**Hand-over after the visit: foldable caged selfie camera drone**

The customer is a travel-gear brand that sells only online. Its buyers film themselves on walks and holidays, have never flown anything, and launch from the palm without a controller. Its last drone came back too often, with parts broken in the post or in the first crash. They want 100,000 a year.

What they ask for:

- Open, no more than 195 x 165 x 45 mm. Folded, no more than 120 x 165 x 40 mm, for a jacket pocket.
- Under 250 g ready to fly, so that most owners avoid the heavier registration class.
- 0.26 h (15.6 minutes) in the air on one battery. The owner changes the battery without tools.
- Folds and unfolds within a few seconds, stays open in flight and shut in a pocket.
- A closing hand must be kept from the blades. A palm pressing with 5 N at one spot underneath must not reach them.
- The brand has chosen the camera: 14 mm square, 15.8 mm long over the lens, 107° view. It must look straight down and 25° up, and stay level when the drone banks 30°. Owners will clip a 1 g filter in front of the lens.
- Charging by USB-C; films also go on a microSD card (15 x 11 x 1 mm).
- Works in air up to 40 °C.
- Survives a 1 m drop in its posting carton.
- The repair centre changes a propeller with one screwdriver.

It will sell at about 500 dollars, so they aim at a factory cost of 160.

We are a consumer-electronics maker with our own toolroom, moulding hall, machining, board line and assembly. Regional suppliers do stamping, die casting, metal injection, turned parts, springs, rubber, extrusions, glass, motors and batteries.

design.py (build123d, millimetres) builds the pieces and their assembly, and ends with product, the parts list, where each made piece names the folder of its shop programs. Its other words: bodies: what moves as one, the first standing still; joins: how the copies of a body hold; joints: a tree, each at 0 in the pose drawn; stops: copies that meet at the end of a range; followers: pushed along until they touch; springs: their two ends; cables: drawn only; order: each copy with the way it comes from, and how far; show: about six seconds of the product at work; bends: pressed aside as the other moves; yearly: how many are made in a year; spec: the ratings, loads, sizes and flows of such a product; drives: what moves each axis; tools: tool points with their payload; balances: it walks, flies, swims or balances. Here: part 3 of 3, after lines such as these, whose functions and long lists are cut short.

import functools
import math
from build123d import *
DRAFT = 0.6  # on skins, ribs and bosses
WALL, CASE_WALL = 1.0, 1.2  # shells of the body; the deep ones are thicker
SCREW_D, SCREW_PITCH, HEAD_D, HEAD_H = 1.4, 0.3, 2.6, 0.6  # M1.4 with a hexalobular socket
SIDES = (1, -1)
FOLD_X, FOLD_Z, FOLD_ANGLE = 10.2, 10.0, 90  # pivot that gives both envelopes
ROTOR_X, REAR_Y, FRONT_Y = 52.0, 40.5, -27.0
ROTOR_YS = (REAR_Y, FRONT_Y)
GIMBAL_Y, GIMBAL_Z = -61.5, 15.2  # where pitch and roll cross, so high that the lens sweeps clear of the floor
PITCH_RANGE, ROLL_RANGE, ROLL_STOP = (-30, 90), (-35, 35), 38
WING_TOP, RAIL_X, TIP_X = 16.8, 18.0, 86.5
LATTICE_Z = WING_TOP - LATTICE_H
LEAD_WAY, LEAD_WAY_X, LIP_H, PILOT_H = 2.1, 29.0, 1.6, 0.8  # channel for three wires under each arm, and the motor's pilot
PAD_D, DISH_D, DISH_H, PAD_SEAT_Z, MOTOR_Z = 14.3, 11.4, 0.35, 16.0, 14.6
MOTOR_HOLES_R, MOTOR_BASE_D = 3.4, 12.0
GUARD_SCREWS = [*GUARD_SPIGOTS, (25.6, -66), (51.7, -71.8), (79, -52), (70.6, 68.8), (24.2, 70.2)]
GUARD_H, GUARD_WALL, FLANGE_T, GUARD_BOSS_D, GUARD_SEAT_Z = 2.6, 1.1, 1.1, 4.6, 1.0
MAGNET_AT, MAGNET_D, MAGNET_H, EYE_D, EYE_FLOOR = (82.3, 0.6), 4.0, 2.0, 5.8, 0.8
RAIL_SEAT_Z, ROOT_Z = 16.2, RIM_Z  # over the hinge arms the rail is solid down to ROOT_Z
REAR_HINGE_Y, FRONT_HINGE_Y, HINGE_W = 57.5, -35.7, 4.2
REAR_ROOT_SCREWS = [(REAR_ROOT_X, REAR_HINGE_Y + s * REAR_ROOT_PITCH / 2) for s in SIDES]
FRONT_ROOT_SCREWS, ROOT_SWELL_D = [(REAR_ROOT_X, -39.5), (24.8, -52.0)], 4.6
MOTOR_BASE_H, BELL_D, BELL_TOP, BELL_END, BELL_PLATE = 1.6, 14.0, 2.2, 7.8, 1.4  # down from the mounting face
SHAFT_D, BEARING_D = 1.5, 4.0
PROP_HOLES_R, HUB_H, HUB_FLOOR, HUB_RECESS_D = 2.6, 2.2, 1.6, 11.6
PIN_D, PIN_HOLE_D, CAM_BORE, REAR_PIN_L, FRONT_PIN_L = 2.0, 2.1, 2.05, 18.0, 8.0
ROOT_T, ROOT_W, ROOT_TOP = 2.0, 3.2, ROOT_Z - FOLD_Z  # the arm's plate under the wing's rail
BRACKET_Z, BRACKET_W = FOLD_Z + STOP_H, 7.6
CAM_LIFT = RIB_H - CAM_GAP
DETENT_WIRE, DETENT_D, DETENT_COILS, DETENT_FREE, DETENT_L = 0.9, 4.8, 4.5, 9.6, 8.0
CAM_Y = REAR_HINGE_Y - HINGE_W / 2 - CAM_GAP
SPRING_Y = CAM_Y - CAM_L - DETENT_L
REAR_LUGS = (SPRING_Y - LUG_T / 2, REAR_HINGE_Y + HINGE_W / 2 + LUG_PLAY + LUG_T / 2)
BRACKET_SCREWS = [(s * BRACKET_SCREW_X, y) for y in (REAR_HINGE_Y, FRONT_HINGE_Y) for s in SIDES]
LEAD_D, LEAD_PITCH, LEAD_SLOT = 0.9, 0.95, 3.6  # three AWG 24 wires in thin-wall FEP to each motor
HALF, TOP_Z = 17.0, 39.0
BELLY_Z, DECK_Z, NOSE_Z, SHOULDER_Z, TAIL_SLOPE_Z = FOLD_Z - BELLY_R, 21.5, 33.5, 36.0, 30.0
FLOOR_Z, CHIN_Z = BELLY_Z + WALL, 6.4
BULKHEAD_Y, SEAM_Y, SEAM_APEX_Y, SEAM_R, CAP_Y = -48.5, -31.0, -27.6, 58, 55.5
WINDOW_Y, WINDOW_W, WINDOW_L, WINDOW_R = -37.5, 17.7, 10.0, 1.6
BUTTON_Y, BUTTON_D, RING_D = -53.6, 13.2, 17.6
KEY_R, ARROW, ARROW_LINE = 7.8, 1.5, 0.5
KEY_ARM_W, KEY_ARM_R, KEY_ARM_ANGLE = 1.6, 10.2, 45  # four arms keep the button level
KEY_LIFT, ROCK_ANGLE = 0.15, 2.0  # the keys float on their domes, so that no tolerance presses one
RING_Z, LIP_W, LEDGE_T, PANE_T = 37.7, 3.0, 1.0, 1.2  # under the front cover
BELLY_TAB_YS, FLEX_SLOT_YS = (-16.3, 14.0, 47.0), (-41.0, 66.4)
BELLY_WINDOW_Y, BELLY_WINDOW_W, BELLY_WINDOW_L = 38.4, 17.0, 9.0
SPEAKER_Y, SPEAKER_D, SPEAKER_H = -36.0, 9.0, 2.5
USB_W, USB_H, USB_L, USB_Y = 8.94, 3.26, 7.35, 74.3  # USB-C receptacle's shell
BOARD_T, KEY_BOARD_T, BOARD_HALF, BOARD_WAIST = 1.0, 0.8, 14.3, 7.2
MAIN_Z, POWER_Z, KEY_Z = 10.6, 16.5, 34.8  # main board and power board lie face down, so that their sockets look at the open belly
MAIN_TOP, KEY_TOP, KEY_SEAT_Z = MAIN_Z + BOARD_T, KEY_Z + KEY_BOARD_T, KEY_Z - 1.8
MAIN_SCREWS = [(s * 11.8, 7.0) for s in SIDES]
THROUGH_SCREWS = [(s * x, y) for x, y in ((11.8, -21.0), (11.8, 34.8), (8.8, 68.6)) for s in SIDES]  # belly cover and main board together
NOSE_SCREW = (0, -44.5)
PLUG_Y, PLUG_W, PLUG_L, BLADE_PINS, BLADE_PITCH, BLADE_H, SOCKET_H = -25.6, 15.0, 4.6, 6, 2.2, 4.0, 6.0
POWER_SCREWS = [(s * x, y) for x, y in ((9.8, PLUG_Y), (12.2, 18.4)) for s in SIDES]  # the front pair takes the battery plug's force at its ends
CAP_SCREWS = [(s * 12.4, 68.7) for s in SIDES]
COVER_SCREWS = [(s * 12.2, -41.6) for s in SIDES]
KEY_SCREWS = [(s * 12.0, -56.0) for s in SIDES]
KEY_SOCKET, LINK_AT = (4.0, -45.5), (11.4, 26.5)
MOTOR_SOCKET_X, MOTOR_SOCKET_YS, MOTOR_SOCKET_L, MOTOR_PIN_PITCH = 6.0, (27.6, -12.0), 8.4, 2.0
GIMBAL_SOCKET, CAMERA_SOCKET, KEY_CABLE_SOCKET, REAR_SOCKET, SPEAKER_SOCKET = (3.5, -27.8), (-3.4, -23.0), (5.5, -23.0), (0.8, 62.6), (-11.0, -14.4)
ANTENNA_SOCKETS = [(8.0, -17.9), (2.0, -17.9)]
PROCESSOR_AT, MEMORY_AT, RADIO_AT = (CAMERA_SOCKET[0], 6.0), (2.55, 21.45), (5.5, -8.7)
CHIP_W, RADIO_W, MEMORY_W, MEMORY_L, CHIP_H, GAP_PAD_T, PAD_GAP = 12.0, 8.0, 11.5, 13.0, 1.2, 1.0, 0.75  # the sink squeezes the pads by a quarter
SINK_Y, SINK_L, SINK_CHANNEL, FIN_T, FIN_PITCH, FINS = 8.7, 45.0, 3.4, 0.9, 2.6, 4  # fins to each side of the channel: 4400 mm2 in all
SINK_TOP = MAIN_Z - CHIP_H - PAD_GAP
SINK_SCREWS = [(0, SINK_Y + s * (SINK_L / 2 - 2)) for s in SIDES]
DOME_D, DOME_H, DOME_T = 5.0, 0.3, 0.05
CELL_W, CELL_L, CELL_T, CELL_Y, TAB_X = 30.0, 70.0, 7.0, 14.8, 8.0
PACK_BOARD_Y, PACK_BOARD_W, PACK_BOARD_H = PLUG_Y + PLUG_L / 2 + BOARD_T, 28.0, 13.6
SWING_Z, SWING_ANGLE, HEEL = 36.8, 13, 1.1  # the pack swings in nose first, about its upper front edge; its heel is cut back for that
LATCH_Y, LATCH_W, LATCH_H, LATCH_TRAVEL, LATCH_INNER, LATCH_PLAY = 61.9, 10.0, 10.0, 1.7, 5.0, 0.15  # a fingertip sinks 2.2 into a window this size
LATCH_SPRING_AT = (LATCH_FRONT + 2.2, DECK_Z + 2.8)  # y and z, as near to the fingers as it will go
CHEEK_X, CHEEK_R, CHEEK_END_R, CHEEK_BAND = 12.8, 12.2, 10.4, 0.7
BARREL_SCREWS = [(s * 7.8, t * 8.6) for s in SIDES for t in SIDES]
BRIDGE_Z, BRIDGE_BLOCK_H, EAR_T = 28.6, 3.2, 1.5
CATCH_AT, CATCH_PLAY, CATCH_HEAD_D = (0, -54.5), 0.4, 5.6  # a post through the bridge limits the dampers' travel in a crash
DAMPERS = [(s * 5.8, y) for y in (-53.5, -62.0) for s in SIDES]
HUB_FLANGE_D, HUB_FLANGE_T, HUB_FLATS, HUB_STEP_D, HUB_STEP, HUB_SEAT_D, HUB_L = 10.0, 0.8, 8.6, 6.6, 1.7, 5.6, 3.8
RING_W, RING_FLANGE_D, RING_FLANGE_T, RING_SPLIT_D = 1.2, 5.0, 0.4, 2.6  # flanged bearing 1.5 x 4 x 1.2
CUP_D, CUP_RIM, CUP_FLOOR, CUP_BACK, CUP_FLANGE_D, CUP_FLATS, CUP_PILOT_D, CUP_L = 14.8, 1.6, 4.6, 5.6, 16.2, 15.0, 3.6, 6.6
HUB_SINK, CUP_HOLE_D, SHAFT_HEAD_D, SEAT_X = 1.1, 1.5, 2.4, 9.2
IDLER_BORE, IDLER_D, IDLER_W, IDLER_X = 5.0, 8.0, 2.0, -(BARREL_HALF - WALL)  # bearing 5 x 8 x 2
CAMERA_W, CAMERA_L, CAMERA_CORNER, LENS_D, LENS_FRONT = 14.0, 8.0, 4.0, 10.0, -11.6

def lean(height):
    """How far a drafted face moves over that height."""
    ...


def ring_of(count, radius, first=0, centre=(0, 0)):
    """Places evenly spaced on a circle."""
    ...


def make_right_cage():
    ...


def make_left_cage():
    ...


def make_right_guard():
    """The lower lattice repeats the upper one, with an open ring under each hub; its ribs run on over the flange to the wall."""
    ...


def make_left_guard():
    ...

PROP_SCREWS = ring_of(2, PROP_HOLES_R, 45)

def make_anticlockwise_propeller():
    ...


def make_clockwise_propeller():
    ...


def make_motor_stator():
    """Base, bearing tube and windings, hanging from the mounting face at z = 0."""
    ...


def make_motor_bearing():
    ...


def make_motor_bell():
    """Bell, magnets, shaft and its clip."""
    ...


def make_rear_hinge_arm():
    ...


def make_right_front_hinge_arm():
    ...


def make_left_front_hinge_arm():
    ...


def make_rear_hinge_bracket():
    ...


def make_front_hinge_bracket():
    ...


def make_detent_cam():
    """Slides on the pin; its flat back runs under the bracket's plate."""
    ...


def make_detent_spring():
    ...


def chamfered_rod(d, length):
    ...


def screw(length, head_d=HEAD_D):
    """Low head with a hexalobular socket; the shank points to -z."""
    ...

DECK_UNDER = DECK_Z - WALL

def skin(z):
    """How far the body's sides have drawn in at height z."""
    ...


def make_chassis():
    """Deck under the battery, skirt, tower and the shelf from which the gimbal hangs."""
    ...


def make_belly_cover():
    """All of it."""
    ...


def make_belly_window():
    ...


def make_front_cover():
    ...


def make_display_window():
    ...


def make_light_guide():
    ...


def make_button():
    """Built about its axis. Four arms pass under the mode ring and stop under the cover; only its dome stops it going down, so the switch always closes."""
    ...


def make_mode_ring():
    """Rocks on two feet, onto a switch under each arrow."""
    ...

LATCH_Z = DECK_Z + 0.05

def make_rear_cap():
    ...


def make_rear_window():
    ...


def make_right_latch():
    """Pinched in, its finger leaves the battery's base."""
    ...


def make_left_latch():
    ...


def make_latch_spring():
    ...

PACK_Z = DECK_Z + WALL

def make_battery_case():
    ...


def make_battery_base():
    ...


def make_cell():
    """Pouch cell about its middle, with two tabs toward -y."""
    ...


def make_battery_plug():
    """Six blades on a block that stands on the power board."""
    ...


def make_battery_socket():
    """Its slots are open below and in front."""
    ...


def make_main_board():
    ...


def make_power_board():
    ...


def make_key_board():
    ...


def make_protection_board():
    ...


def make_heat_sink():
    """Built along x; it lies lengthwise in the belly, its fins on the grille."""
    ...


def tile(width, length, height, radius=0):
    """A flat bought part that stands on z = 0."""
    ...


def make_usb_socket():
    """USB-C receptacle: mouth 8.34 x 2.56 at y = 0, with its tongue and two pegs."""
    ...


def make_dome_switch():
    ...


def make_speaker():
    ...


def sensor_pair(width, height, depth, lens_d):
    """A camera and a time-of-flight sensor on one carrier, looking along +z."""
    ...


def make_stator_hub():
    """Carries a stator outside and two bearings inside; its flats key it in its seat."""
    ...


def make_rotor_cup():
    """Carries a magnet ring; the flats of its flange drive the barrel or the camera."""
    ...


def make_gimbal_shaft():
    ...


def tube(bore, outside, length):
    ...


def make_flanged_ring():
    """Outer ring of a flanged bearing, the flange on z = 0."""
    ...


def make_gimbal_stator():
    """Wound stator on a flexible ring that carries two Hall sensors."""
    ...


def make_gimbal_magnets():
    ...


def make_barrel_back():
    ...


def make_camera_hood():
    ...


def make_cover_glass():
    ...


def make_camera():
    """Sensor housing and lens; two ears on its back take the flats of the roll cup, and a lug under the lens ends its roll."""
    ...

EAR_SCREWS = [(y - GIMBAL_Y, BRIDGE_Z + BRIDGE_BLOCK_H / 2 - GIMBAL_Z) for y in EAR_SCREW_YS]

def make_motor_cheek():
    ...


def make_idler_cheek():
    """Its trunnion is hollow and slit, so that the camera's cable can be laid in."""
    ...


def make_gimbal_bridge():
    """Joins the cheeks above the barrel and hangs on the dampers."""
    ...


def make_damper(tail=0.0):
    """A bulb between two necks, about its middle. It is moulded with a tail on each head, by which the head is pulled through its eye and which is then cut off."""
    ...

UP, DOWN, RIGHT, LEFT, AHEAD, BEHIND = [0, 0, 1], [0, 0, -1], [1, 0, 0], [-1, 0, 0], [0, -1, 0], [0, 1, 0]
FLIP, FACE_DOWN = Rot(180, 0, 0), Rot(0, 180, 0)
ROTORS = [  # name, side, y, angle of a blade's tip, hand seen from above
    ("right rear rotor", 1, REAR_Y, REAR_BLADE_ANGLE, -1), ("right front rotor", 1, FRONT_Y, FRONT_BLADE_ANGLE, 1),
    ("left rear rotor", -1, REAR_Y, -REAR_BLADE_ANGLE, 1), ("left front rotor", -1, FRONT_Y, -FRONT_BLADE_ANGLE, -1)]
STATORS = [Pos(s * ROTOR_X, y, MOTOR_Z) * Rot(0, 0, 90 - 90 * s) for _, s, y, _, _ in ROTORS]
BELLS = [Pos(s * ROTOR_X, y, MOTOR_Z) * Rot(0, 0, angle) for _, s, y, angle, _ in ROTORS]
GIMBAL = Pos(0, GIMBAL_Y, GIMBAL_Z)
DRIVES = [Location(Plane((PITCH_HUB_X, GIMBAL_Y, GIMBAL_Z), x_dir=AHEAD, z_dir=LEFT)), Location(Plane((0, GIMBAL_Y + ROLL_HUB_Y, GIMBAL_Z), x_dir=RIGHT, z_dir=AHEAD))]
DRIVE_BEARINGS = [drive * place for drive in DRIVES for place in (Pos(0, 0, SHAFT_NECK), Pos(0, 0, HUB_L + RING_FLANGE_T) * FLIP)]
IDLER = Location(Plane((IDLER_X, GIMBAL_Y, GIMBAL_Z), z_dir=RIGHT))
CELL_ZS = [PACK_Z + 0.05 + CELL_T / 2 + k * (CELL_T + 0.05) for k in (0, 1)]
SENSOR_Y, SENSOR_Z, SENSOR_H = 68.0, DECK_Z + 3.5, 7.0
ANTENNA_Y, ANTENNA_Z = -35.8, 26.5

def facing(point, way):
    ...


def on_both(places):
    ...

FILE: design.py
def from_below(places, z):
    return [Pos(x, y, z) * FLIP for x, y in places]


if __name__ == "__main__":
    stator, motor_bearing, bell = make_motor_stator(), make_motor_bearing(), make_motor_bell()
    clockwise, anticlockwise = make_clockwise_propeller(), make_anticlockwise_propeller()
    machine_screw, wing_screw, short_screw, long_screw = screw(3), screw(5), screw(4), screw(5)
    rear_arm, cam, detent_spring = make_rear_hinge_arm(), make_detent_cam(), make_detent_spring()
    rear_pin, front_pin, magnet = chamfered_rod(PIN_D, REAR_PIN_L), chamfered_rod(PIN_D, FRONT_PIN_L), chamfered_rod(MAGNET_D, MAGNET_H)
    hub, cup, shaft, gimbal_stator, gimbal_magnets = make_stator_hub(), make_rotor_cup(), make_gimbal_shaft(), make_gimbal_stator(), make_gimbal_magnets()
    outer_ring, inner_ring, shim = make_flanged_ring(), tube(SHAFT_D, RING_SPLIT_D - 0.1, RING_W), tube(SHAFT_D + 0.05, SHAFT_HEAD_D, CUP_FLOOR - HUB_L - RING_FLANGE_T)
    damper, cell, dome, antenna, small_pad = make_damper(), make_cell(), make_dome_switch(), tile(8, 7, 0.2, 0.5), tile(RADIO_W, RADIO_W, GAP_PAD_T)
    assembly = Compound(children=[
        Location() * make_chassis(),  # Chassis-1
        Location() * make_belly_cover(),  # Belly cover-1
        Location() * make_belly_window(),  # Belly window-1
        Location() * make_front_cover(),  # Front cover-1
        Location() * make_display_window(),  # Display window-1
        Location() * make_light_guide(),  # Light guide-1
        Pos(0, BUTTON_Y, 0) * Rot(0, 0, KEY_ARM_ANGLE) * make_button(),  # Button-1
        Pos(0, BUTTON_Y, 0) * make_mode_ring(),  # Mode ring-1
        Location() * make_rear_cap(),  # Rear cap-1
        Location() * make_rear_window(),  # Rear window-1
        Location() * make_right_latch(),  # Right latch-1
        Location() * make_left_latch(),  # Left latch-1
        facing((-LATCH_INNER, *LATCH_SPRING_AT), RIGHT) * make_latch_spring(),  # Latch spring-1
        Location() * make_battery_case(),  # Battery case-1
        Location() * make_battery_base(),  # Battery base-1
        *[Pos(0, CELL_Y, z) * Rot(0, 180 * k, 0) * cell for k, z in enumerate(CELL_ZS)],  # Cell
        Pos(0, PACK_BOARD_Y, PACK_Z) * Rot(90, 0, 0) * make_protection_board(),  # Protection board-1
        Pos(0, PLUG_Y, DECK_Z + 0.1) * make_battery_socket(),  # Battery socket-1
        Pos(0, PLUG_Y, POWER_Z + BOARD_T) * make_battery_plug(),  # Battery plug-1
        Pos(0, 0, POWER_Z + BOARD_T) * FACE_DOWN * make_power_board(),  # Power board-1
        Pos(0, 0, MAIN_TOP) * FACE_DOWN * make_main_board(),  # Main board-1
        Pos(*PROCESSOR_AT, MAIN_Z) * FACE_DOWN * tile(CHIP_W, CHIP_W, CHIP_H),  # Video processor-1
        Pos(*MEMORY_AT, MAIN_Z) * FACE_DOWN * tile(MEMORY_W, MEMORY_L, CHIP_H),  # Flash memory-1
        Pos(*RADIO_AT, MAIN_Z) * FACE_DOWN * tile(RADIO_W, RADIO_W, CHIP_H),  # Radio-1
        Pos(*PROCESSOR_AT, SINK_TOP) * tile(CHIP_W, CHIP_W, GAP_PAD_T),  # Thermal pad-1
        *[Pos(x, y, SINK_TOP) * small_pad for x, y in (MEMORY_AT, RADIO_AT)],  # Small thermal pad
        Pos(0, SINK_Y, FLOOR_Z) * Rot(0, 0, 90) * make_heat_sink(),  # Heat sink-1
        Pos(0, USB_Y, MAIN_Z) * FACE_DOWN * make_usb_socket(),  # USB socket-1
        Pos(0, BELLY_WINDOW_Y, MAIN_Z) * FLIP * sensor_pair(14, 6, 5.9, 4),  # Downward sensors-1
        Pos(0, SENSOR_Y, SENSOR_Z) * Rot(-90, 0, 0) * sensor_pair(18, SENSOR_H, 4.8, 5),  # Rear sensors-1
        Pos(0, SPEAKER_Y, FLOOR_Z) * make_speaker(),  # Speaker-1
        *[Pos(s * (HALF - WALL - skin(NOSE_Z) - lean(NOSE_Z - ANTENNA_Z)), ANTENNA_Y, ANTENNA_Z) * Rot(0, -s * (90 - DRAFT), 0) * antenna for s in SIDES],  # Antenna
        Pos(0, 0, KEY_Z) * make_key_board(),  # Key board-1
        *[Pos(x, BUTTON_Y, KEY_TOP) * dome for x in (0, KEY_R, -KEY_R)],  # Dome switch
        Pos(0, WINDOW_Y, TOP_Z - PANE_T - LEDGE_T) * FLIP * tile(19, 11.2, 1.2),  # Display-1
        Location() * make_right_cage(),  # Right cage-1
        Location() * make_left_cage(),  # Left cage-1
        Location() * make_right_guard(),  # Right guard-1
        Location() * make_left_guard(),  # Left guard-1
        *[Pos(x, y, EYE_FLOOR) * magnet for x, y in on_both([MAGNET_AT])],  # Magnet
        *[place * stator for place in STATORS],  # Motor stator
        *[place * Pos(0, 0, z) * motor_bearing for place in STATORS for z in (-2.9, -5.9)],  # Motor bearing
        *[place * bell for place in BELLS],  # Motor bell
        *[BELLS[k] * Pos(0, 0, -BELL_END) * clockwise for k in (0, 3)],  # Clockwise propeller
        *[BELLS[k] * Pos(0, 0, -BELL_END) * anticlockwise for k in (1, 2)],  # Anticlockwise propeller
        Pos(0, REAR_HINGE_Y, FOLD_Z) * make_rear_hinge_bracket(),  # Rear hinge bracket-1
        Pos(0, FRONT_HINGE_Y, FOLD_Z) * make_front_hinge_bracket(),  # Front hinge bracket-1

        *[Pos(s * FOLD_X, REAR_HINGE_Y, FOLD_Z) * Rot(0, 0, 90 - 90 * s) * rear_arm for s in SIDES],  # Rear hinge arm
        Pos(FOLD_X, FRONT_HINGE_Y, FOLD_Z) * make_right_front_hinge_arm(),  # Right front hinge arm-1
        Pos(-FOLD_X, FRONT_HINGE_Y, FOLD_Z) * make_left_front_hinge_arm(),  # Left front hinge arm-1
        *[Pos(s * FOLD_X, CAM_Y, FOLD_Z) * cam for s in SIDES],  # Detent cam
        *[facing((s * FOLD_X, SPRING_Y, FOLD_Z), BEHIND) * detent_spring for s in SIDES],  # Detent spring
        *[facing((s * FOLD_X, (sum(REAR_LUGS) - REAR_PIN_L) / 2, FOLD_Z), BEHIND) * rear_pin for s in SIDES],  # Rear hinge pin
        *[facing((s * FOLD_X, FRONT_HINGE_Y - FRONT_PIN_L / 2, FOLD_Z), BEHIND) * front_pin for s in SIDES],  # Front hinge pin
        *[Pos(x, y, (NOSE_Z + BRIDGE_Z) / 2) * damper for x, y in DAMPERS],  # Damper
        Location() * make_gimbal_bridge(),  # Gimbal bridge-1
        GIMBAL * make_motor_cheek(),  # Motor cheek-1
        GIMBAL * make_idler_cheek(),  # Idler cheek-1
        GIMBAL * make_barrel_back(),  # Barrel back-1
        GIMBAL * make_camera_hood(),  # Camera hood-1
        GIMBAL * make_cover_glass(),  # Cover glass-1
        GIMBAL * make_camera(),  # Camera-1
        *[drive * hub for drive in DRIVES],  # Stator hub
        *[drive * gimbal_stator for drive in DRIVES],  # Gimbal stator
        *[drive * gimbal_magnets for drive in DRIVES],  # Gimbal magnet ring
        *[drive * cup for drive in DRIVES],  # Rotor cup
        *[drive * shaft for drive in DRIVES],  # Gimbal shaft
        *[drive * Pos(0, 0, HUB_L + RING_FLANGE_T) * shim for drive in DRIVES],  # Shim
        *[place * outer_ring for place in DRIVE_BEARINGS],  # Gimbal bearing outer ring
        *[place * inner_ring for place in DRIVE_BEARINGS],  # Gimbal bearing inner ring
        IDLER * tube(6.8, IDLER_D, IDLER_W),  # Idler bearing outer ring-1
        IDLER * tube(IDLER_BORE, 6.2, IDLER_W),  # Idler bearing inner ring-1
        *[place * Pos(x, y, PAD_SEAT_Z - MOTOR_Z) * machine_screw for place in STATORS for x, y in ring_of(3, MOTOR_HOLES_R)],  # Machine screw
        *[place * Pos(x, rotor[4] * y, -BELL_END - HUB_FLOOR) * FLIP * machine_screw for place, rotor in zip(BELLS, ROTORS) for x, y in PROP_SCREWS],  # Machine screw
        *[Pos(x, y, RAIL_SEAT_Z) * wing_screw for x, y in on_both(REAR_ROOT_SCREWS + FRONT_ROOT_SCREWS)],  # Wing screw
        *[place * long_screw for place in from_below(on_both(GUARD_SCREWS), GUARD_SEAT_Z)],  # Long screw
        *[place * long_screw for place in from_below(THROUGH_SCREWS, MAIN_Z - WALL) + from_below(KEY_SCREWS, KEY_SEAT_Z)],  # Long screw
        *[place * short_screw for place in from_below(BRACKET_SCREWS, BRACKET_Z) + from_below(POWER_SCREWS, POWER_Z) + from_below(MAIN_SCREWS, MAIN_Z)],  # Short screw
        *[place * short_screw for place in from_below(CAP_SCREWS, DECK_UNDER) + from_below(COVER_SCREWS, KEY_Z - WALL) + from_below([NOSE_SCREW], MAIN_Z - WALL)],  # Short screw
        *[GIMBAL * facing((x, WALL, z), BEHIND) * short_screw for x, z in BARREL_SCREWS],  # Short screw
        *[GIMBAL * facing((s * (CHEEK_X + EAR_T), y, z), (s, 0, 0)) * short_screw for s in SIDES for y, z in EAR_SCREWS],  # Short screw
        *[Pos(x, y, SINK_TOP) * short_screw for x, y in SINK_SCREWS],  # Short screw
        Pos(*CATCH_AT, BRIDGE_Z - CATCH_PLAY) * FLIP * screw(4, CATCH_HEAD_D),  # Catch screw-1
    ])


# ================================================================ product
def copies(name, *numbers):
    return [f"{name}-{n}" for n in numbers]


def run(name, first, count):
    return copies(name, *range(first, first + count))


def made(name, material, finish, **more):
    return {name: {"folder": name.lower().replace(" ", "_"), "material": material, "finish": finish, **more}}


def bought(name, what, material, finish, grams, **more):
    return {name: {"bought": what, "material": material, "finish": finish, "grams": grams, **more}}


def tapped(places, start, end):
    return [{"male": False, "d": SCREW_D, "pitch": SCREW_PITCH, "from": [x, y, start], "to": [x, y, end]} for x, y in places]


def shank(length, pitch):
    return [{"male": True, "d": SCREW_D, "pitch": pitch, "from": [0, 0, 0], "to": [0, 0, -length]}]


def put(what, way=None, travel=30, **more):
    step = {"put": [what] if isinstance(what, str) else list(what), **more}
    return {**step, "from": way, "travel": travel} if way else step


def group(name, *steps):
    return {"group": name, "steps": list(steps)}


def against(way):
    return [-v for v in way]


SHELL, CAGE, DARK_GLASS = "#2b2b2c plastic", "#202021 plastic", "#060607 plastic"
PLATED = "#77777a paint"
ROTOR_MOTOR = "brushless outrunner motor 1103, 6500 rpm/V, 7.4 V, 4.8 A peak"
GIMBAL_MOTOR = "frameless brushless gimbal motor 1102 with two Hall sensors, 7.4 V, 0.2 A rated"
PROPELLERS = ["Clockwise propeller-1", "Anticlockwise propeller-1", "Anticlockwise propeller-2", "Clockwise propeller-2"]
CHIPS, GAP_PADS = ["Video processor-1", "Flash memory-1", "Radio-1"], ["Thermal pad-1", *run("Small thermal pad", 1, 2)]
ROOT_PLATE = (ROOT_TOP, ROOT_TOP - ROOT_T)
FRONT_ROOT = [(x - FOLD_X, y - FRONT_HINGE_Y) for x, y in FRONT_ROOT_SCREWS]
WINGS = [("right", "Right", 1, 1), ("left", "Left", -1, 2)]  # body, piece, side, number of its copies

PIECES = {
    **made("Chassis", "PC-ABS", SHELL), **made("Belly cover", "PC-ABS", SHELL), **made("Front cover", "PC-ABS", SHELL), **made("Rear cap", "PC-ABS", SHELL),
    **made("Belly window", "PC", "clear"), **made("Display window", "PC", DARK_GLASS), **made("Rear window", "PC", "clear"), **made("Light guide", "PC", "#47474a plastic"),
    **made("Button", "PC-ABS", SHELL), **made("Mode ring", "PC-ABS", SHELL),
    **made("Right latch", "acetal (POM)", SHELL), **made("Left latch", "acetal (POM)", SHELL), **made("Latch spring", "stainless steel 304", "stainless steel"),
    **made("Battery case", "PC-ABS V0", SHELL), **made("Battery base", "PC-ABS V0", SHELL),
    **made("Protection board", "FR4", "green"), **made("Power board", "FR4", "green"), **made("Main board", "FR4", "green"), **made("Key board", "FR4", "green"),
    **made("Heat sink", "aluminium 6063-T6", "aluminium"),
    **made("Right cage", "PA6", CAGE), **made("Left cage", "PA6", CAGE),
    **made("Right guard", "PA6-GF30", CAGE), **made("Left guard", "PA6-GF30", CAGE),
    **made("Clockwise propeller", "PA6-GF30", SHELL), **made("Anticlockwise propeller", "PA6-GF30", SHELL),
    **made("Rear hinge bracket", "stainless steel 304", "stainless steel"), **made("Front hinge bracket", "stainless steel 304", "stainless steel"),
    **made("Rear hinge arm", "stainless steel 420", "blackened steel", threads=tapped([(x - FOLD_X, y - REAR_HINGE_Y) for x, y in REAR_ROOT_SCREWS], *ROOT_PLATE)),
    **made("Right front hinge arm", "stainless steel 420", "blackened steel", threads=tapped(FRONT_ROOT, *ROOT_PLATE)),
    **made("Left front hinge arm", "stainless steel 420", "blackened steel", threads=tapped([(-x, y) for x, y in FRONT_ROOT], *ROOT_PLATE)),
    **made("Detent cam", "stainless steel 420", "stainless steel"), **made("Detent spring", "spring steel", "steel"),
    **made("Damper", "silicone", "black rubber"), **made("Gimbal bridge", "PA6-GF30", CAGE), **made("Motor cheek", "PC-ABS", CAGE), **made("Idler cheek", "PC-ABS", CAGE),
    **made("Barrel back", "PC-ABS", CAGE), **made("Camera hood", "PC-ABS", CAGE),
    **made("Stator hub", "aluminium 6061-T6", "aluminium"), **made("Rotor cup", "aluminium 6061-T6", "aluminium"), **made("Gimbal shaft", "stainless steel 304", "stainless steel"),
    **bought("Cell", "lithium polymer pouch cell 703070, 3.7 V 1920 mAh, 10 C, 15 C in bursts", "aluminium", "aluminium", 27.0),
    **bought("Battery socket", "battery blade socket, 6 ways, 2.2 pitch, 10 A a way", "PA6", "black plastic", 0.6),
    **bought("Battery plug", "battery blade header, 6 ways, 2.2 pitch, 10 A a way", "brass", "gold", 0.7),
    **bought("Video processor", "8K video processor with stacked memory, BGA 12 x 12, 3.4 W", "plastic", "black plastic", 0.4),
    **bought("Flash memory", "eMMC 64 GB, BGA 153, 11.5 x 13, 0.8 W", "plastic", "black plastic", 0.3),
    **bought("Radio", "Wi-Fi 6 radio, BGA 8 x 8, 0.9 W", "plastic", "black plastic", 0.15),
    **bought("Thermal pad", "silicone thermal gap pad 12 x 12 x 1, 6 W/mK", "silicone", "#7d93b5 plastic", 0.4),
    **bought("Small thermal pad", "silicone thermal gap pad 8 x 8 x 1, 6 W/mK", "silicone", "#7d93b5 plastic", 0.18),
    **bought("USB socket", "USB-C receptacle USB4110, 16 pins", "stainless steel", "stainless steel", 0.5),
    **bought("Downward sensors", "optical flow camera and time-of-flight sensor module, 3.3 V", "plastic", "black plastic", 0.4),
    **bought("Rear sensors", "rear camera and time-of-flight sensor module with flat cable, 3.3 V", "plastic", "black plastic", 0.9),
    **bought("Speaker", "micro speaker 9 x 2.5, 8 ohm 0.3 W", "steel", "steel", 0.5),
    **bought("Antenna", "self-adhesive Wi-Fi antenna 8 x 7 with coaxial lead", "plastic", "black plastic", 0.1),
    **bought("Dome switch", "metal snap dome switch, 5 mm, 3 N, 0.25 travel", "stainless steel", "stainless steel", 0.01, flexible=True),
    **bought("Display", "OLED display panel 19 x 11 with flat cable, 3.3 V", "glass", "black plastic", 0.6),
    **bought("Cover glass", "coated cover glass 19 x 12 x 0.5", "glass", "clear", 0.3),
    **bought("Camera", "camera module, 1/1.3 inch, 48 MP, four MIPI lanes, 107 degree lens, with inertial sensor, 3.3 V", "plastic", "black plastic", 4.5),
    **bought("Motor stator", ROTOR_MOTOR, "copper", "#3a2a22 paint", 1.7, threads=tapped(ring_of(3, MOTOR_HOLES_R), 0, -MOTOR_BASE_H)),
    **bought("Motor bearing", ROTOR_MOTOR, "steel", "steel", 0.13),
    **bought("Motor bell", ROTOR_MOTOR, "steel", "dark grey paint", 1.6, threads=tapped(ring_of(4, PROP_HOLES_R, 45), -BELL_END, BELL_PLATE - BELL_END)),
    **bought("Gimbal stator", GIMBAL_MOTOR, "copper", "copper", 0.9), **bought("Gimbal magnet ring", GIMBAL_MOTOR, "steel", "nickel", 0.5),
    **bought("Gimbal bearing outer ring", "flanged ball bearing F681X 1.5x4x1.2", "steel", "steel", 0.08), **bought("Gimbal bearing inner ring", "flanged ball bearing F681X 1.5x4x1.2", "steel", "steel", 0.03),
    **bought("Idler bearing outer ring", "ball bearing MR85 5x8x2", "steel", "steel", 0.17), **bought("Idler bearing inner ring", "ball bearing MR85 5x8x2", "steel", "steel", 0.1),
    **bought("Shim", "shim washer 1.5 x 2.4 x 0.4", "stainless steel", "stainless steel", 0.01),
    **bought("Machine screw", "low head screw M1.4x3 with locking patch, hexalobular T4", "steel", PLATED, 0.055, threads=shank(3, SCREW_PITCH)),
    **bought("Wing screw", "low head screw M1.4x5 with locking patch, hexalobular T4", "steel", PLATED, 0.075, threads=shank(5, SCREW_PITCH)),
    **bought("Short screw", "thread-forming screw for plastics 1.4x4, hexalobular T4", "steel", "blackened steel", 0.06, threads=shank(4, -0.5)),
    **bought("Long screw", "thread-forming screw for plastics 1.4x5, hexalobular T4", "steel", "blackened steel", 0.07, threads=shank(5, -0.5)),
    **bought("Catch screw", "thread-forming screw for plastics 1.4x4 with a wafer head of 5.6, hexalobular T4", "steel", "blackened steel", 0.15, threads=shank(4, -0.5)),
    "Magnet": {"bought": "MAGNET 4x2", "finish": "nickel"},  # north down in the right wing, south down in the left
    "Rear hinge pin": {"bought": "ISO2338 2x18"}, "Front hinge pin": {"bought": "ISO2338 2x8"},
}


def drive_parts(n):
    """The fixed and the turning copies of the pitch drive (1) or the roll drive (2)."""
    return ([f"Stator hub-{n}", f"Gimbal stator-{n}", *run("Gimbal bearing outer ring", 2 * n - 1, 2)],
            [f"Rotor cup-{n}", f"Gimbal magnet ring-{n}", f"Gimbal shaft-{n}", f"Shim-{n}", *run("Gimbal bearing inner ring", 2 * n - 1, 2)])


BODIES = {
    "frame": ["Chassis-1"],
    **{f"{side} wing": [f"{Side} cage-1", f"{Side} guard-1", f"Magnet-{n}", f"Rear hinge arm-{n}", f"{Side} front hinge arm-1", *run("Motor stator", 2 * n - 1, 2), *run("Motor bearing", 4 * n - 3, 4),
                        *run("Machine screw", 6 * n - 5, 6), *run("Wing screw", 4 * n - 3, 4), *run("Long screw", 7 * n - 6, 7)] for side, Side, _, n in WINGS},
    **{rotor[0]: [f"Motor bell-{k + 1}", PROPELLERS[k], *run("Machine screw", 13 + 2 * k, 2)] for k, rotor in enumerate(ROTORS)},
    **{f"{side} cam": [f"Detent cam-{n}"] for side, _, _, n in WINGS},
    **{f"{side} latch": [f"{Side} latch-1"] for side, Side, _, _ in WINGS},
    "barrel": ["Barrel back-1", "Camera hood-1", "Cover glass-1", "Idler bearing outer ring-1", *drive_parts(1)[1], *drive_parts(2)[0], *run("Short screw", 16, 4)],
    "camera": ["Camera-1", *drive_parts(2)[1]],
    "battery": ["Battery case-1", "Battery base-1", "Cell-1", "Cell-2", "Protection board-1", "Battery socket-1"],
    "button": ["Button-1"],
    "mode ring": ["Mode ring-1"],
}

JOINS = [
    ["Belly window-1", "Belly cover-1", "glue"], ["Speaker-1", "Belly cover-1", "glue"], ["Display window-1", "Front cover-1", "glue"], ["Display-1", "Front cover-1", "glue"],
    ["Rear window-1", "Rear cap-1", "glue"], ["Rear sensors-1", "Chassis-1", "glue"], ["Antenna-1", "Chassis-1", "glue"], ["Antenna-2", "Chassis-1", "glue"],
    ["Battery case-1", "Battery base-1", "weld"], ["Cell-1", "Battery base-1", "glue"], ["Cell-2", "Cell-1", "glue"],
    *([part, "Protection board-1", "solder"] for part in ("Cell-1", "Cell-2", "Battery socket-1")), ["Battery plug-1", "Power board-1", "solder"],
    *([part, "Main board-1", "solder"] for part in (*CHIPS, "USB socket-1", "Downward sensors-1")), *([part, "Heat sink-1", "glue"] for part in GAP_PADS),
    *([dome, "Key board-1", "glue"] for dome in run("Dome switch", 1, 3)),  # by their adhesive film
    *([f"Magnet-{n}", f"{Side} guard-1", "glue"] for _, Side, _, n in WINGS),
    *([f"{end} hinge pin-{n}", f"{end} hinge bracket-1", "press"] for end in ("Rear", "Front") for n in (1, 2)),
    *([damper, other, "snap"] for damper in run("Damper", 1, 4) for other in ("Gimbal bridge-1", "Chassis-1")),
    *(join for n in (1, 2) for join in ([f"Gimbal stator-{n}", f"Stator hub-{n}", "glue"], [f"Gimbal magnet ring-{n}", f"Rotor cup-{n}", "glue"], [f"Gimbal shaft-{n}", f"Rotor cup-{n}", "glue"])),
    *(join for k in range(4) for join in ([f"Gimbal bearing outer ring-{k + 1}", f"Stator hub-{k // 2 + 1}", "glue"], [f"Gimbal bearing inner ring-{k + 1}", f"Gimbal shaft-{k // 2 + 1}", "glue"])),
    ["Stator hub-1", "Motor cheek-1", "glue"], ["Stator hub-2", "Barrel back-1", "glue"], ["Camera-1", "Rotor cup-2", "glue"], ["Cover glass-1", "Camera hood-1", "glue"],
    ["Rotor cup-1", "Barrel back-1", "glue"], ["Rotor cup-1", "Camera hood-1", "glue"],  # epoxy fills the seat, so that the pitch drive has no backlash
    ["Idler bearing outer ring-1", "Barrel back-1", "glue"], ["Idler bearing inner ring-1", "Idler cheek-1", "glue"],
]

SWING_AT = [0, SEAM_Y, SWING_Z]
JOINTS = [
    *({"name": f"{side} fold", "type": "hinge", "on": "frame", "moves": f"{side} wing", "at": [s * FOLD_X, REAR_HINGE_Y, FOLD_Z], "axis": [0, s, 0], "range": [0, FOLD_ANGLE],
       "holds_by": [f"Detent cam-{n}", f"Rear hinge arm-{n}"], "lifted": True} for side, _, s, n in WINGS),
    *({"name": name, "type": "hinge", "on": f"{name.split()[0]} wing", "moves": name, "at": [s * ROTOR_X, y, MOTOR_Z], "axis": [0, 0, hand]} for name, s, y, _, hand in ROTORS),
    {"name": "pitch", "type": "hinge", "on": "frame", "moves": "barrel", "at": [0, GIMBAL_Y, GIMBAL_Z], "axis": RIGHT, "range": PITCH_RANGE},
    {"name": "roll", "type": "hinge", "on": "barrel", "moves": "camera", "at": [0, GIMBAL_Y, GIMBAL_Z], "axis": AHEAD, "range": ROLL_RANGE},
    *({"name": f"{side} detent", "type": "slide", "on": "frame", "moves": f"{side} cam", "at": [s * FOLD_X, CAM_Y, FOLD_Z], "axis": AHEAD, "range": [0, CAM_LIFT + 0.05]} for side, _, s, _ in WINGS),
    *({"name": f"{side} latch", "type": "slide", "on": "frame", "moves": f"{side} latch", "at": [s * FOLD_X, LATCH_Y, LATCH_Z], "axis": [-s, 0, 0], "range": [0, LATCH_TRAVEL]} for side, _, s, _ in WINGS),
    {"name": "battery", "type": "turn-slide", "on": "frame", "moves": "battery", "at": SWING_AT, "axis": UP, "about": RIGHT, "range": {"turn": [0, SWING_ANGLE], "slide": [0, 20]}, "comes_out": True,
     "holds_by": ["Battery base-1", "Right latch-1"], "after": {"right latch": LATCH_TRAVEL, "left latch": LATCH_TRAVEL, "battery.turn": SWING_ANGLE}},
    {"name": "button", "type": "slide", "on": "frame", "moves": "button", "at": [0, BUTTON_Y, TOP_Z], "axis": DOWN, "range": [-KEY_LIFT, DOME_H]},
    {"name": "mode ring", "type": "hinge", "on": "frame", "moves": "mode ring", "at": [0, BUTTON_Y, KEY_TOP], "axis": BEHIND, "range": [-ROCK_ANGLE, ROCK_ANGLE]},
]


def drive_steps(name, n, way):
    """One direct drive of the gimbal; way points from its hub to its cup."""
    rings = lambda k: [f"Gimbal bearing outer ring-{k}", f"Gimbal bearing inner ring-{k}"]
    return [group(f"{name} rotor", put(f"Rotor cup-{n}"), put(f"Gimbal magnet ring-{n}", against(way), 8)),
            group(f"{name} drive", put(f"Stator hub-{n}"), put(f"Gimbal stator-{n}", way, 8), put(rings(2 * n - 1), against(way), 6), put(rings(2 * n), way, 6),
                  put(f"Gimbal shaft-{n}", against(way), 10), put(f"Shim-{n}", way, 6), put(f"@{name} rotor", way, 10))]


def wing_steps(side, Side, n):
    motors = [[f"Motor stator-{k}", *run("Motor bearing", 2 * k - 1, 2), f"Motor bell-{k}"] for k in (2 * n - 1, 2 * n)]
    return [group(f"{side} guard", put(f"{Side} guard-1"), put(f"Magnet-{n}", UP, 6)),
            group(f"{side} wing", put(f"{Side} cage-1"), *(put(motor, DOWN, 20) for motor in motors), put(run("Machine screw", 6 * n - 5, 6), UP, 8), put(PROPELLERS[2 * n - 2:2 * n], DOWN, 12),
                  put(run("Machine screw", 4 * n + 9, 4), DOWN, 8), put(f"@{side} guard", DOWN, 12), put(run("Long screw", 7 * n - 6, 7), DOWN, 8))]


ORDER = [
    *drive_steps("pitch", 1, LEFT), *drive_steps("roll", 2, AHEAD),
    group("barrel", put("Barrel back-1"), put("@roll drive", AHEAD, 20), put("Camera-1", AHEAD, 20), put("@pitch drive", AHEAD, 30), put(["Idler bearing outer ring-1", "Idler bearing inner ring-1"], AHEAD, 25),
          put("Camera hood-1", AHEAD, 20), put(run("Short screw", 16, 4), BEHIND, 20), put("Cover glass-1", AHEAD, 5)),
    group("gimbal", put("@barrel"), put("Motor cheek-1", RIGHT, 12)),
    group("mount", put("Gimbal bridge-1"), put(run("Damper", 1, 4), UP, 6)),
    group("rear hinge", put("Rear hinge bracket-1"), put(run("Rear hinge arm", 1, 2), DOWN, 12), put(run("Detent cam", 1, 2), path=[[0, -2, 0], [0, 0, -10]]), put(run("Detent spring", 1, 2), DOWN, 10),
          put(run("Rear hinge pin", 1, 2), BEHIND, 22)),
    group("front hinge", put("Front hinge bracket-1"), put(["Right front hinge arm-1", "Left front hinge arm-1"], DOWN, 12), put(run("Front hinge pin", 1, 2), BEHIND, 12)),
    group("power unit", put("Power board-1"), put("Battery plug-1", UP, 6)),
    group("main unit", put("Main board-1"), put([*CHIPS, "USB socket-1", "Downward sensors-1"], DOWN, 8)),
    group("key unit", put("Key board-1"), put(run("Dome switch", 1, 3), UP, 4)),
    group("front unit", put("Front cover-1"), put("Display window-1", UP, 5), put("Display-1", DOWN, 20)),
    group("rear unit", put("Rear cap-1"), put("Rear window-1", BEHIND, 6)),
    group("belly unit", put("Belly cover-1"), put("Belly window-1", DOWN, 5), put(["Speaker-1", "Heat sink-1"], UP, 10), put(run("Short screw", 24, 2), UP, 8), put(GAP_PADS, UP, 6)),
    group("latches", put("Latch spring-1"), put("Right latch-1", RIGHT, 6), put("Left latch-1", LEFT, 6)),
    group("pack board", put("Protection board-1"), put("Battery socket-1", AHEAD, 6), put("Cell-1", BEHIND, 10), put("Cell-2", BEHIND, 10)),
    group("pack", put("Battery base-1"), put("@pack board", UP, 20), put("Battery case-1", UP, 22)),
    *(step for side, Side, _, n in WINGS for step in wing_steps(side, Side, n)),
    put("Chassis-1"), put("@mount", DOWN, 25), put("Catch screw-1", DOWN, 10),  # the dampers are pulled up by their tails while the shelf is still bare
    put(run("Antenna", 1, 2), UP, 15), put("@key unit", UP, 10), put("Light guide-1", UP, 10), put("Button-1", UP, 10), put("Mode ring-1", UP, 10), put("@front unit", UP, 22),
    put(run("Short screw", 13, 2), DOWN, 30), put(run("Long screw", 21, 2), DOWN, 12),
    put("Rear sensors-1", UP, 10), put("@latches", UP, 10), put("@rear unit", UP, 22), put(run("Short screw", 11, 2), DOWN, 20),
    put("@gimbal", RIGHT, 32), put(run("Short screw", 20, 2), RIGHT, 10), put("Idler cheek-1", LEFT, 12), put(run("Short screw", 22, 2), LEFT, 10),
    put("@rear hinge", DOWN, 15), put("@front hinge", DOWN, 15), put(run("Short screw", 1, 4), DOWN, 15),
    put("@power unit", DOWN, 25), put(run("Short screw", 5, 4), DOWN, 15),  # with the link's cable plugged into it
    # each wing's two leads are plugged into the power board while it lies open
    *(step for side, _, s, n in WINGS for step in (put(f"@{side} wing", [s, 0, 0], 20), put(run("Wing screw", 4 * n - 3, 4), UP, 28))),
    put("@main unit", DOWN, 15), put(run("Short screw", 9, 2), DOWN, 12),  # all other cables are then plugged into its underside
    put("@belly unit", DOWN, 18), put([*run("Long screw", 15, 6), "Short screw-15"], DOWN, 12),
    put("@pack", UP, 25, turn={"at": SWING_AT, "axis": RIGHT, "angle": SWING_ANGLE}, aside={f"{Side} latch-1": [-s * LATCH_TRAVEL, 0, 0] for _, Side, s, _ in WINGS}),
]

PLUG_Z, UNDER_PLUGS_Z = MAIN_Z - 1.1, MAIN_Z - 1.8
FLAT_CABLE = "#b8741a plastic"


def cable(d, finish, *points, side=1):
    return {"d": d, "finish": finish, "through": [[body, [side * at[0], *at[1:]], [side * way[0], *way[1:]]] for body, at, way in points]}


def motor_wire(wing, side, y, socket_y, k):
    """One of a motor's three wires: bonded into the arm's channel, flat under the rail, across the fold's axis so that its length hardly changes, and up to the power board."""
    toward = math.copysign(1, socket_y - y)
    in_channel = (y + toward * k * LEAD_PITCH / 2, LATTICE_Z - LEAD_PITCH * (0.5 if k else 1.35))
    flat_y, pin_x = y + toward * k * LEAD_PITCH, MOTOR_SOCKET_X + k * MOTOR_PIN_PITCH
    return cable(LEAD_D, "black rubber", (wing, (ROTOR_X - MOTOR_BASE_D / 2, *in_channel), LEFT), (wing, (LEAD_WAY_X + 1, *in_channel), LEFT), (wing, (RAIL_X + 4.5, flat_y, ROOT_Z - 0.7), [-1, 0, -0.25]),
                 (wing, (RAIL_X, flat_y, FOLD_Z + 1.3), [-1, 0, -0.3]), ("frame", (FOLD_X + 0.6, flat_y, FOLD_Z + 0.4), [-1, 0, 0.7]),
                 ("frame", (MOTOR_SOCKET_X + 1.4 + 1.2 * k, flat_y + toward * 1.8, MAIN_TOP + 1.9 - 0.4 * k), [-0.5, toward * 0.7, 0.5]),
                 ("frame", (pin_x, socket_y - toward * (MOTOR_SOCKET_L / 2 - 0.5), POWER_Z - 1), [0, toward, 0]), side=side)


def from_gimbal(side, rise, *last):
    """Out through a cheek's notch and the bulkhead, in between the front hinges, and under the main board."""
    return [("frame", (side * 14.0, GIMBAL_Y + 8, GIMBAL_Z + rise), BEHIND), ("frame", (side * 13.2, BULKHEAD_Y + 1, GIMBAL_Z + rise), BEHIND),
            ("frame", (side * 9.0, -43.0, 12.2 + rise), [-side, 0.3, -0.6]), ("frame", (side * (4.8 + rise), FRONT_HINGE_Y, 9.4 - rise), BEHIND), *last]


def trunnion(rise):
    return [("frame", (IDLER_X + 1, GIMBAL_Y, GIMBAL_Z + rise), LEFT), ("frame", (IDLER_X - 1, GIMBAL_Y, GIMBAL_Z + rise), LEFT), ("frame", (-14.2, GIMBAL_Y + 1.8, GIMBAL_Z + rise), BEHIND)]


def plug(at, side=1):
    return "frame", (side * at[0], at[1] - 1, PLUG_Z), BEHIND


WIRE_X = IDLER_X + IDLER_W + 0.35  # the gimbal's wires lie against the idler's seat, 0.8 clear of the rolling camera

# Rails  VBAT    two cells, 7.4 V (8.4 full), 7 A in hover, 20 A at the peak: 2 x 15 A fuses and a protector in the pack, two blades a pole, power board; 2 A on to the main board by the link
#        +3V3    one AP63203 (2 A) on each of these two boards; 0.9 V, 4 A for the video processor from a 6 A regulator with a 7 A coil
#        VBUS    USB-C, 5 V 3 A, to the IP2326 charger (4.5 A coil), which reads the pack's thermistor and balances its cells by itself
# On and off     the button sets a latch on the power board, whose POWER_ON enables all three converters; the flight controller holds it, and lets go after a long press or when left idle;
#                the drivers then sleep, and the pack gives some tens of microamperes
# Rotors         four MCT8329A, each with a bridge of six transistors (12 A) and a shunt, for 4.8 A motors; position from back-EMF, no brakes; DIR is high on one diagonal pair, and each is set up over I2C;
#                three AWG 24 wires from each motor to J2 to J5 of the power board (6.5 A plugs: a phase carries 2.2 A rms in hover, 3.9 A rms in bursts)
# Gimbal         two STSPIN230 (1.3 A) for 0.6 A motors; phases (three 0.3 A contacts each) and Hall sensors to J9 and J10 of the main board
# Sensors        camera J5, key board with display and microphone J6, rear sensors J7, antennas J3 and J4, speaker J11; the downward sensors are soldered on
# Stop           the button sets DRIVES_OFF through a transistor, which cuts all four bridges; so do the flight controller on an impact or when turned over, and a pull-up while it is in reset
CABLES = [
    *(motor_wire(f"{name} wing", side, y, socket_y, k) for name, _, side, _ in WINGS for y, socket_y in zip(ROTOR_YS, MOTOR_SOCKET_YS) for k in (-1, 0, 1)),
    # camera (half a loose turn round the lens takes up the roll), roll motor, pitch motor
    cable(0.3, "black rubber", ("camera", (6.2, GIMBAL_Y - 4.2, GIMBAL_Z), [0.2, -0.2, 1]), ("camera", (0, GIMBAL_Y - 5.6, GIMBAL_Z + 7.4), LEFT), ("barrel", (-8.2, GIMBAL_Y - 5.8, GIMBAL_Z + 2.6), [-0.4, 0.3, -1]),
          ("barrel", (WIRE_X, GIMBAL_Y - 3.8, GIMBAL_Z + 0.4), BEHIND), ("barrel", (WIRE_X, GIMBAL_Y - 1.4, GIMBAL_Z + 0.4), BEHIND), *trunnion(0.4),
          *from_gimbal(-1, 0.4, ("frame", (CAMERA_SOCKET[0], GIMBAL_SOCKET[1], UNDER_PLUGS_Z), BEHIND), plug(CAMERA_SOCKET))),
    cable(0.3, "black rubber", ("barrel", (-6.3, GIMBAL_Y + 8.7, GIMBAL_Z - 0.4), LEFT), ("barrel", (WIRE_X, GIMBAL_Y + 5.6, GIMBAL_Z - 0.4), AHEAD), ("barrel", (WIRE_X, GIMBAL_Y + 1.4, GIMBAL_Z - 0.4), AHEAD),
          *trunnion(-0.4), *from_gimbal(-1, -0.4, plug(GIMBAL_SOCKET, -1))),
    cable(0.3, "black rubber", ("frame", (14.9, GIMBAL_Y + 6.3, GIMBAL_Z - 0.4), BEHIND), *from_gimbal(1, -0.4, plug(GIMBAL_SOCKET))[1:]),
    # key board, display, rear sensors, link between the boards
    cable(0.3, FLAT_CABLE, ("frame", (-KEY_SOCKET[0], KEY_SOCKET[1] + 1, KEY_Z - 1.1), BEHIND), ("frame", (0, FLEX_SLOT_YS[0], 27), DOWN), ("frame", (0, FLEX_SLOT_YS[0], 14), DOWN),
          ("frame", (0, FRONT_HINGE_Y - 1, 9.4), [0, 1, -0.2]), ("frame", (KEY_CABLE_SOCKET[0] - 1, GIMBAL_SOCKET[1], UNDER_PLUGS_Z), [0.4, 1, 0]), plug(KEY_CABLE_SOCKET)),
    cable(0.3, FLAT_CABLE, ("frame", (KEY_SOCKET[0], WINDOW_Y - 1, 35.5), [0, -1, -0.4]), ("frame", (KEY_SOCKET[0], KEY_SOCKET[1] + 1, KEY_Z - 1.1), AHEAD)),
    cable(0.3, FLAT_CABLE, ("frame", (0, SENSOR_Y, SENSOR_Z), AHEAD), ("frame", (0, FLEX_SLOT_YS[1], SENSOR_Z - 1.6), DOWN), ("frame", (0, FLEX_SLOT_YS[1], DECK_UNDER - 1), DOWN),
          ("frame", (6.2, REAR_SOCKET[1] + 0.8, MAIN_TOP), DOWN), ("frame", (4.4, REAR_SOCKET[1] + 0.4, PLUG_Z), LEFT), ("frame", (REAR_SOCKET[0] + 1, REAR_SOCKET[1], PLUG_Z), LEFT)),
    cable(0.3, FLAT_CABLE, *(("frame", (x, LINK_AT[1], z), way) for x, z, way in (
        (LINK_AT[0] + 1, POWER_Z + BOARD_T + 1.1, RIGHT), (BOARD_HALF + 0.8, POWER_Z + 0.5, DOWN), (BOARD_HALF + 0.8, MAIN_Z + 0.5, DOWN), (LINK_AT[0] + 1, PLUG_Z, LEFT)))),
    # antennas and speaker
    *(cable(0.8, "black rubber", ("frame", (s * 15.4, ANTENNA_Y, ANTENNA_Z + 1), [-s, 0, 0]), ("frame", (s * 7.0, FLEX_SLOT_YS[0] + 2, ANTENNA_Z + 1), [-s, -0.6, 0]), ("frame", (s * 2.6, FLEX_SLOT_YS[0], 23), DOWN),
            ("frame", (s * 2.6, FLEX_SLOT_YS[0], 14), DOWN), ("frame", (s * 2.6, FRONT_HINGE_Y, 8.2), BEHIND), ("frame", (x, y - 1, MAIN_Z - 1.8), BEHIND)) for s, (x, y) in zip(SIDES, ANTENNA_SOCKETS)),
    cable(0.6, "#b02020 plastic", ("frame", (-2.0, SPEAKER_Y + 2.4, FLOOR_Z + 2), BEHIND), ("frame", (-8.0, THROUGH_SCREWS[0][1], 7.4), BEHIND),
          ("frame", (SPEAKER_SOCKET[0] + 0.6, SPEAKER_SOCKET[1] - 1.6, MAIN_Z - 0.9), [-0.5, 1, 0.2])),
]

product = {
    "name": "Foldable caged selfie camera drone",
    "yearly": 100000,
    "pieces": PIECES,
    "bodies": BODIES,
    "joins": JOINS,
    "joints": JOINTS,
    "stops": [
        *({"joint": f"{side} fold", "at": at, "between": [f"Rear hinge arm-{n}", "Rear hinge bracket-1"]} for side, _, _, n in WINGS for at in (0, FOLD_ANGLE)),
        *({"joint": f"{side} latch", "at": at, "between": [f"{Side} latch-1", other]} for side, Side, _, _ in WINGS for at, other in ((0, "Rear cap-1"), (LATCH_TRAVEL, "Chassis-1"))),
        {"joint": "battery.turn", "at": 0, "between": ["Battery base-1", "Chassis-1"]},
        {"joint": "button", "at": -KEY_LIFT, "between": ["Button-1", "Front cover-1"]}, {"joint": "button", "at": DOME_H, "between": ["Button-1", "Key board-1"]},
        *({"joint": "mode ring", "at": s * ROCK_ANGLE, "between": ["Mode ring-1", "Key board-1"]} for s in SIDES),
    ],
    "followers": [{"joint": f"{side} detent", "between": [f"Detent cam-{n}", f"Rear hinge arm-{n}"], "toward": -1} for side, _, _, n in WINGS],
    "springs": [
        *({"copy": f"Detent spring-{n}", "from": ["frame", [s * FOLD_X, SPRING_Y, FOLD_Z]], "to": [f"{side} cam", [s * FOLD_X, SPRING_Y + DETENT_L, FOLD_Z]]} for side, _, s, n in WINGS),
        {"copy": "Latch spring-1", "from": ["left latch", [-LATCH_INNER, *LATCH_SPRING_AT]], "to": ["right latch", [LATCH_INNER, *LATCH_SPRING_AT]]},
    ],
    "bends": [["Dome switch-1", "Button-1"], ["Dome switch-2", "Mode ring-1"], ["Dome switch-3", "Mode ring-1"]],
    "drives": [
        # 1.47 mN m/A less 0.3 A of no-load current: 2.7 A rated (hover, 21,500 rpm), 4.8 A peak (30,000 rpm, twice the weight)
        *({"joint": rotor[0], "by": [f"Motor stator-{k + 1}", f"Motor bell-{k + 1}"], "rated": 0.0035, "peak": 0.0066, "speed": 180000} for k, rotor in enumerate(ROTORS)),
        # 12 ohm, 5 mN m/A: 0.2 A rated, 0.6 A on the full supply
        *({"joint": name, "by": [f"Gimbal stator-{n}", f"Gimbal magnet ring-{n}"], "rated": 0.001, "peak": 0.003, "speed": 120} for n, name in ((1, "pitch"), (2, "roll"))),
    ],
    "tools": [{"on": "Camera-1", "at": [0, GIMBAL_Y + LENS_FRONT, GIMBAL_Z], "payload_kg": 0.001}],
    "balances": True,
    "cables": CABLES,
    "order": ORDER,
    "show": [
        {"move": {"right fold": FOLD_ANGLE, "left fold": FOLD_ANGLE}, "seconds": 1},
        {"move": {"right fold": 0, "left fold": 0}, "seconds": 1},
        {"move": {"button": DOME_H}, "seconds": 0.2},
        *({"move": {"button": 0, "pitch": pitch, "roll": roll, **{rotor[0]: 1080 * (k + 1) for rotor in ROTORS}}, "seconds": 1, "steady": True}
          for k, (pitch, roll) in enumerate(((-25, 30), (30, -30), (85, 0), (0, 0)))),
    ],
    "spec": {"size": [173, 149, 39], "grams": 192.5, "volts": 7.4, "watts": 53, "run_hours": 0.26,
             "loads": [{"on": f"Motor stator-{k + 1}", "newtons": 1, "way": UP} for k in range(len(ROTORS))]},  # full thrust
}
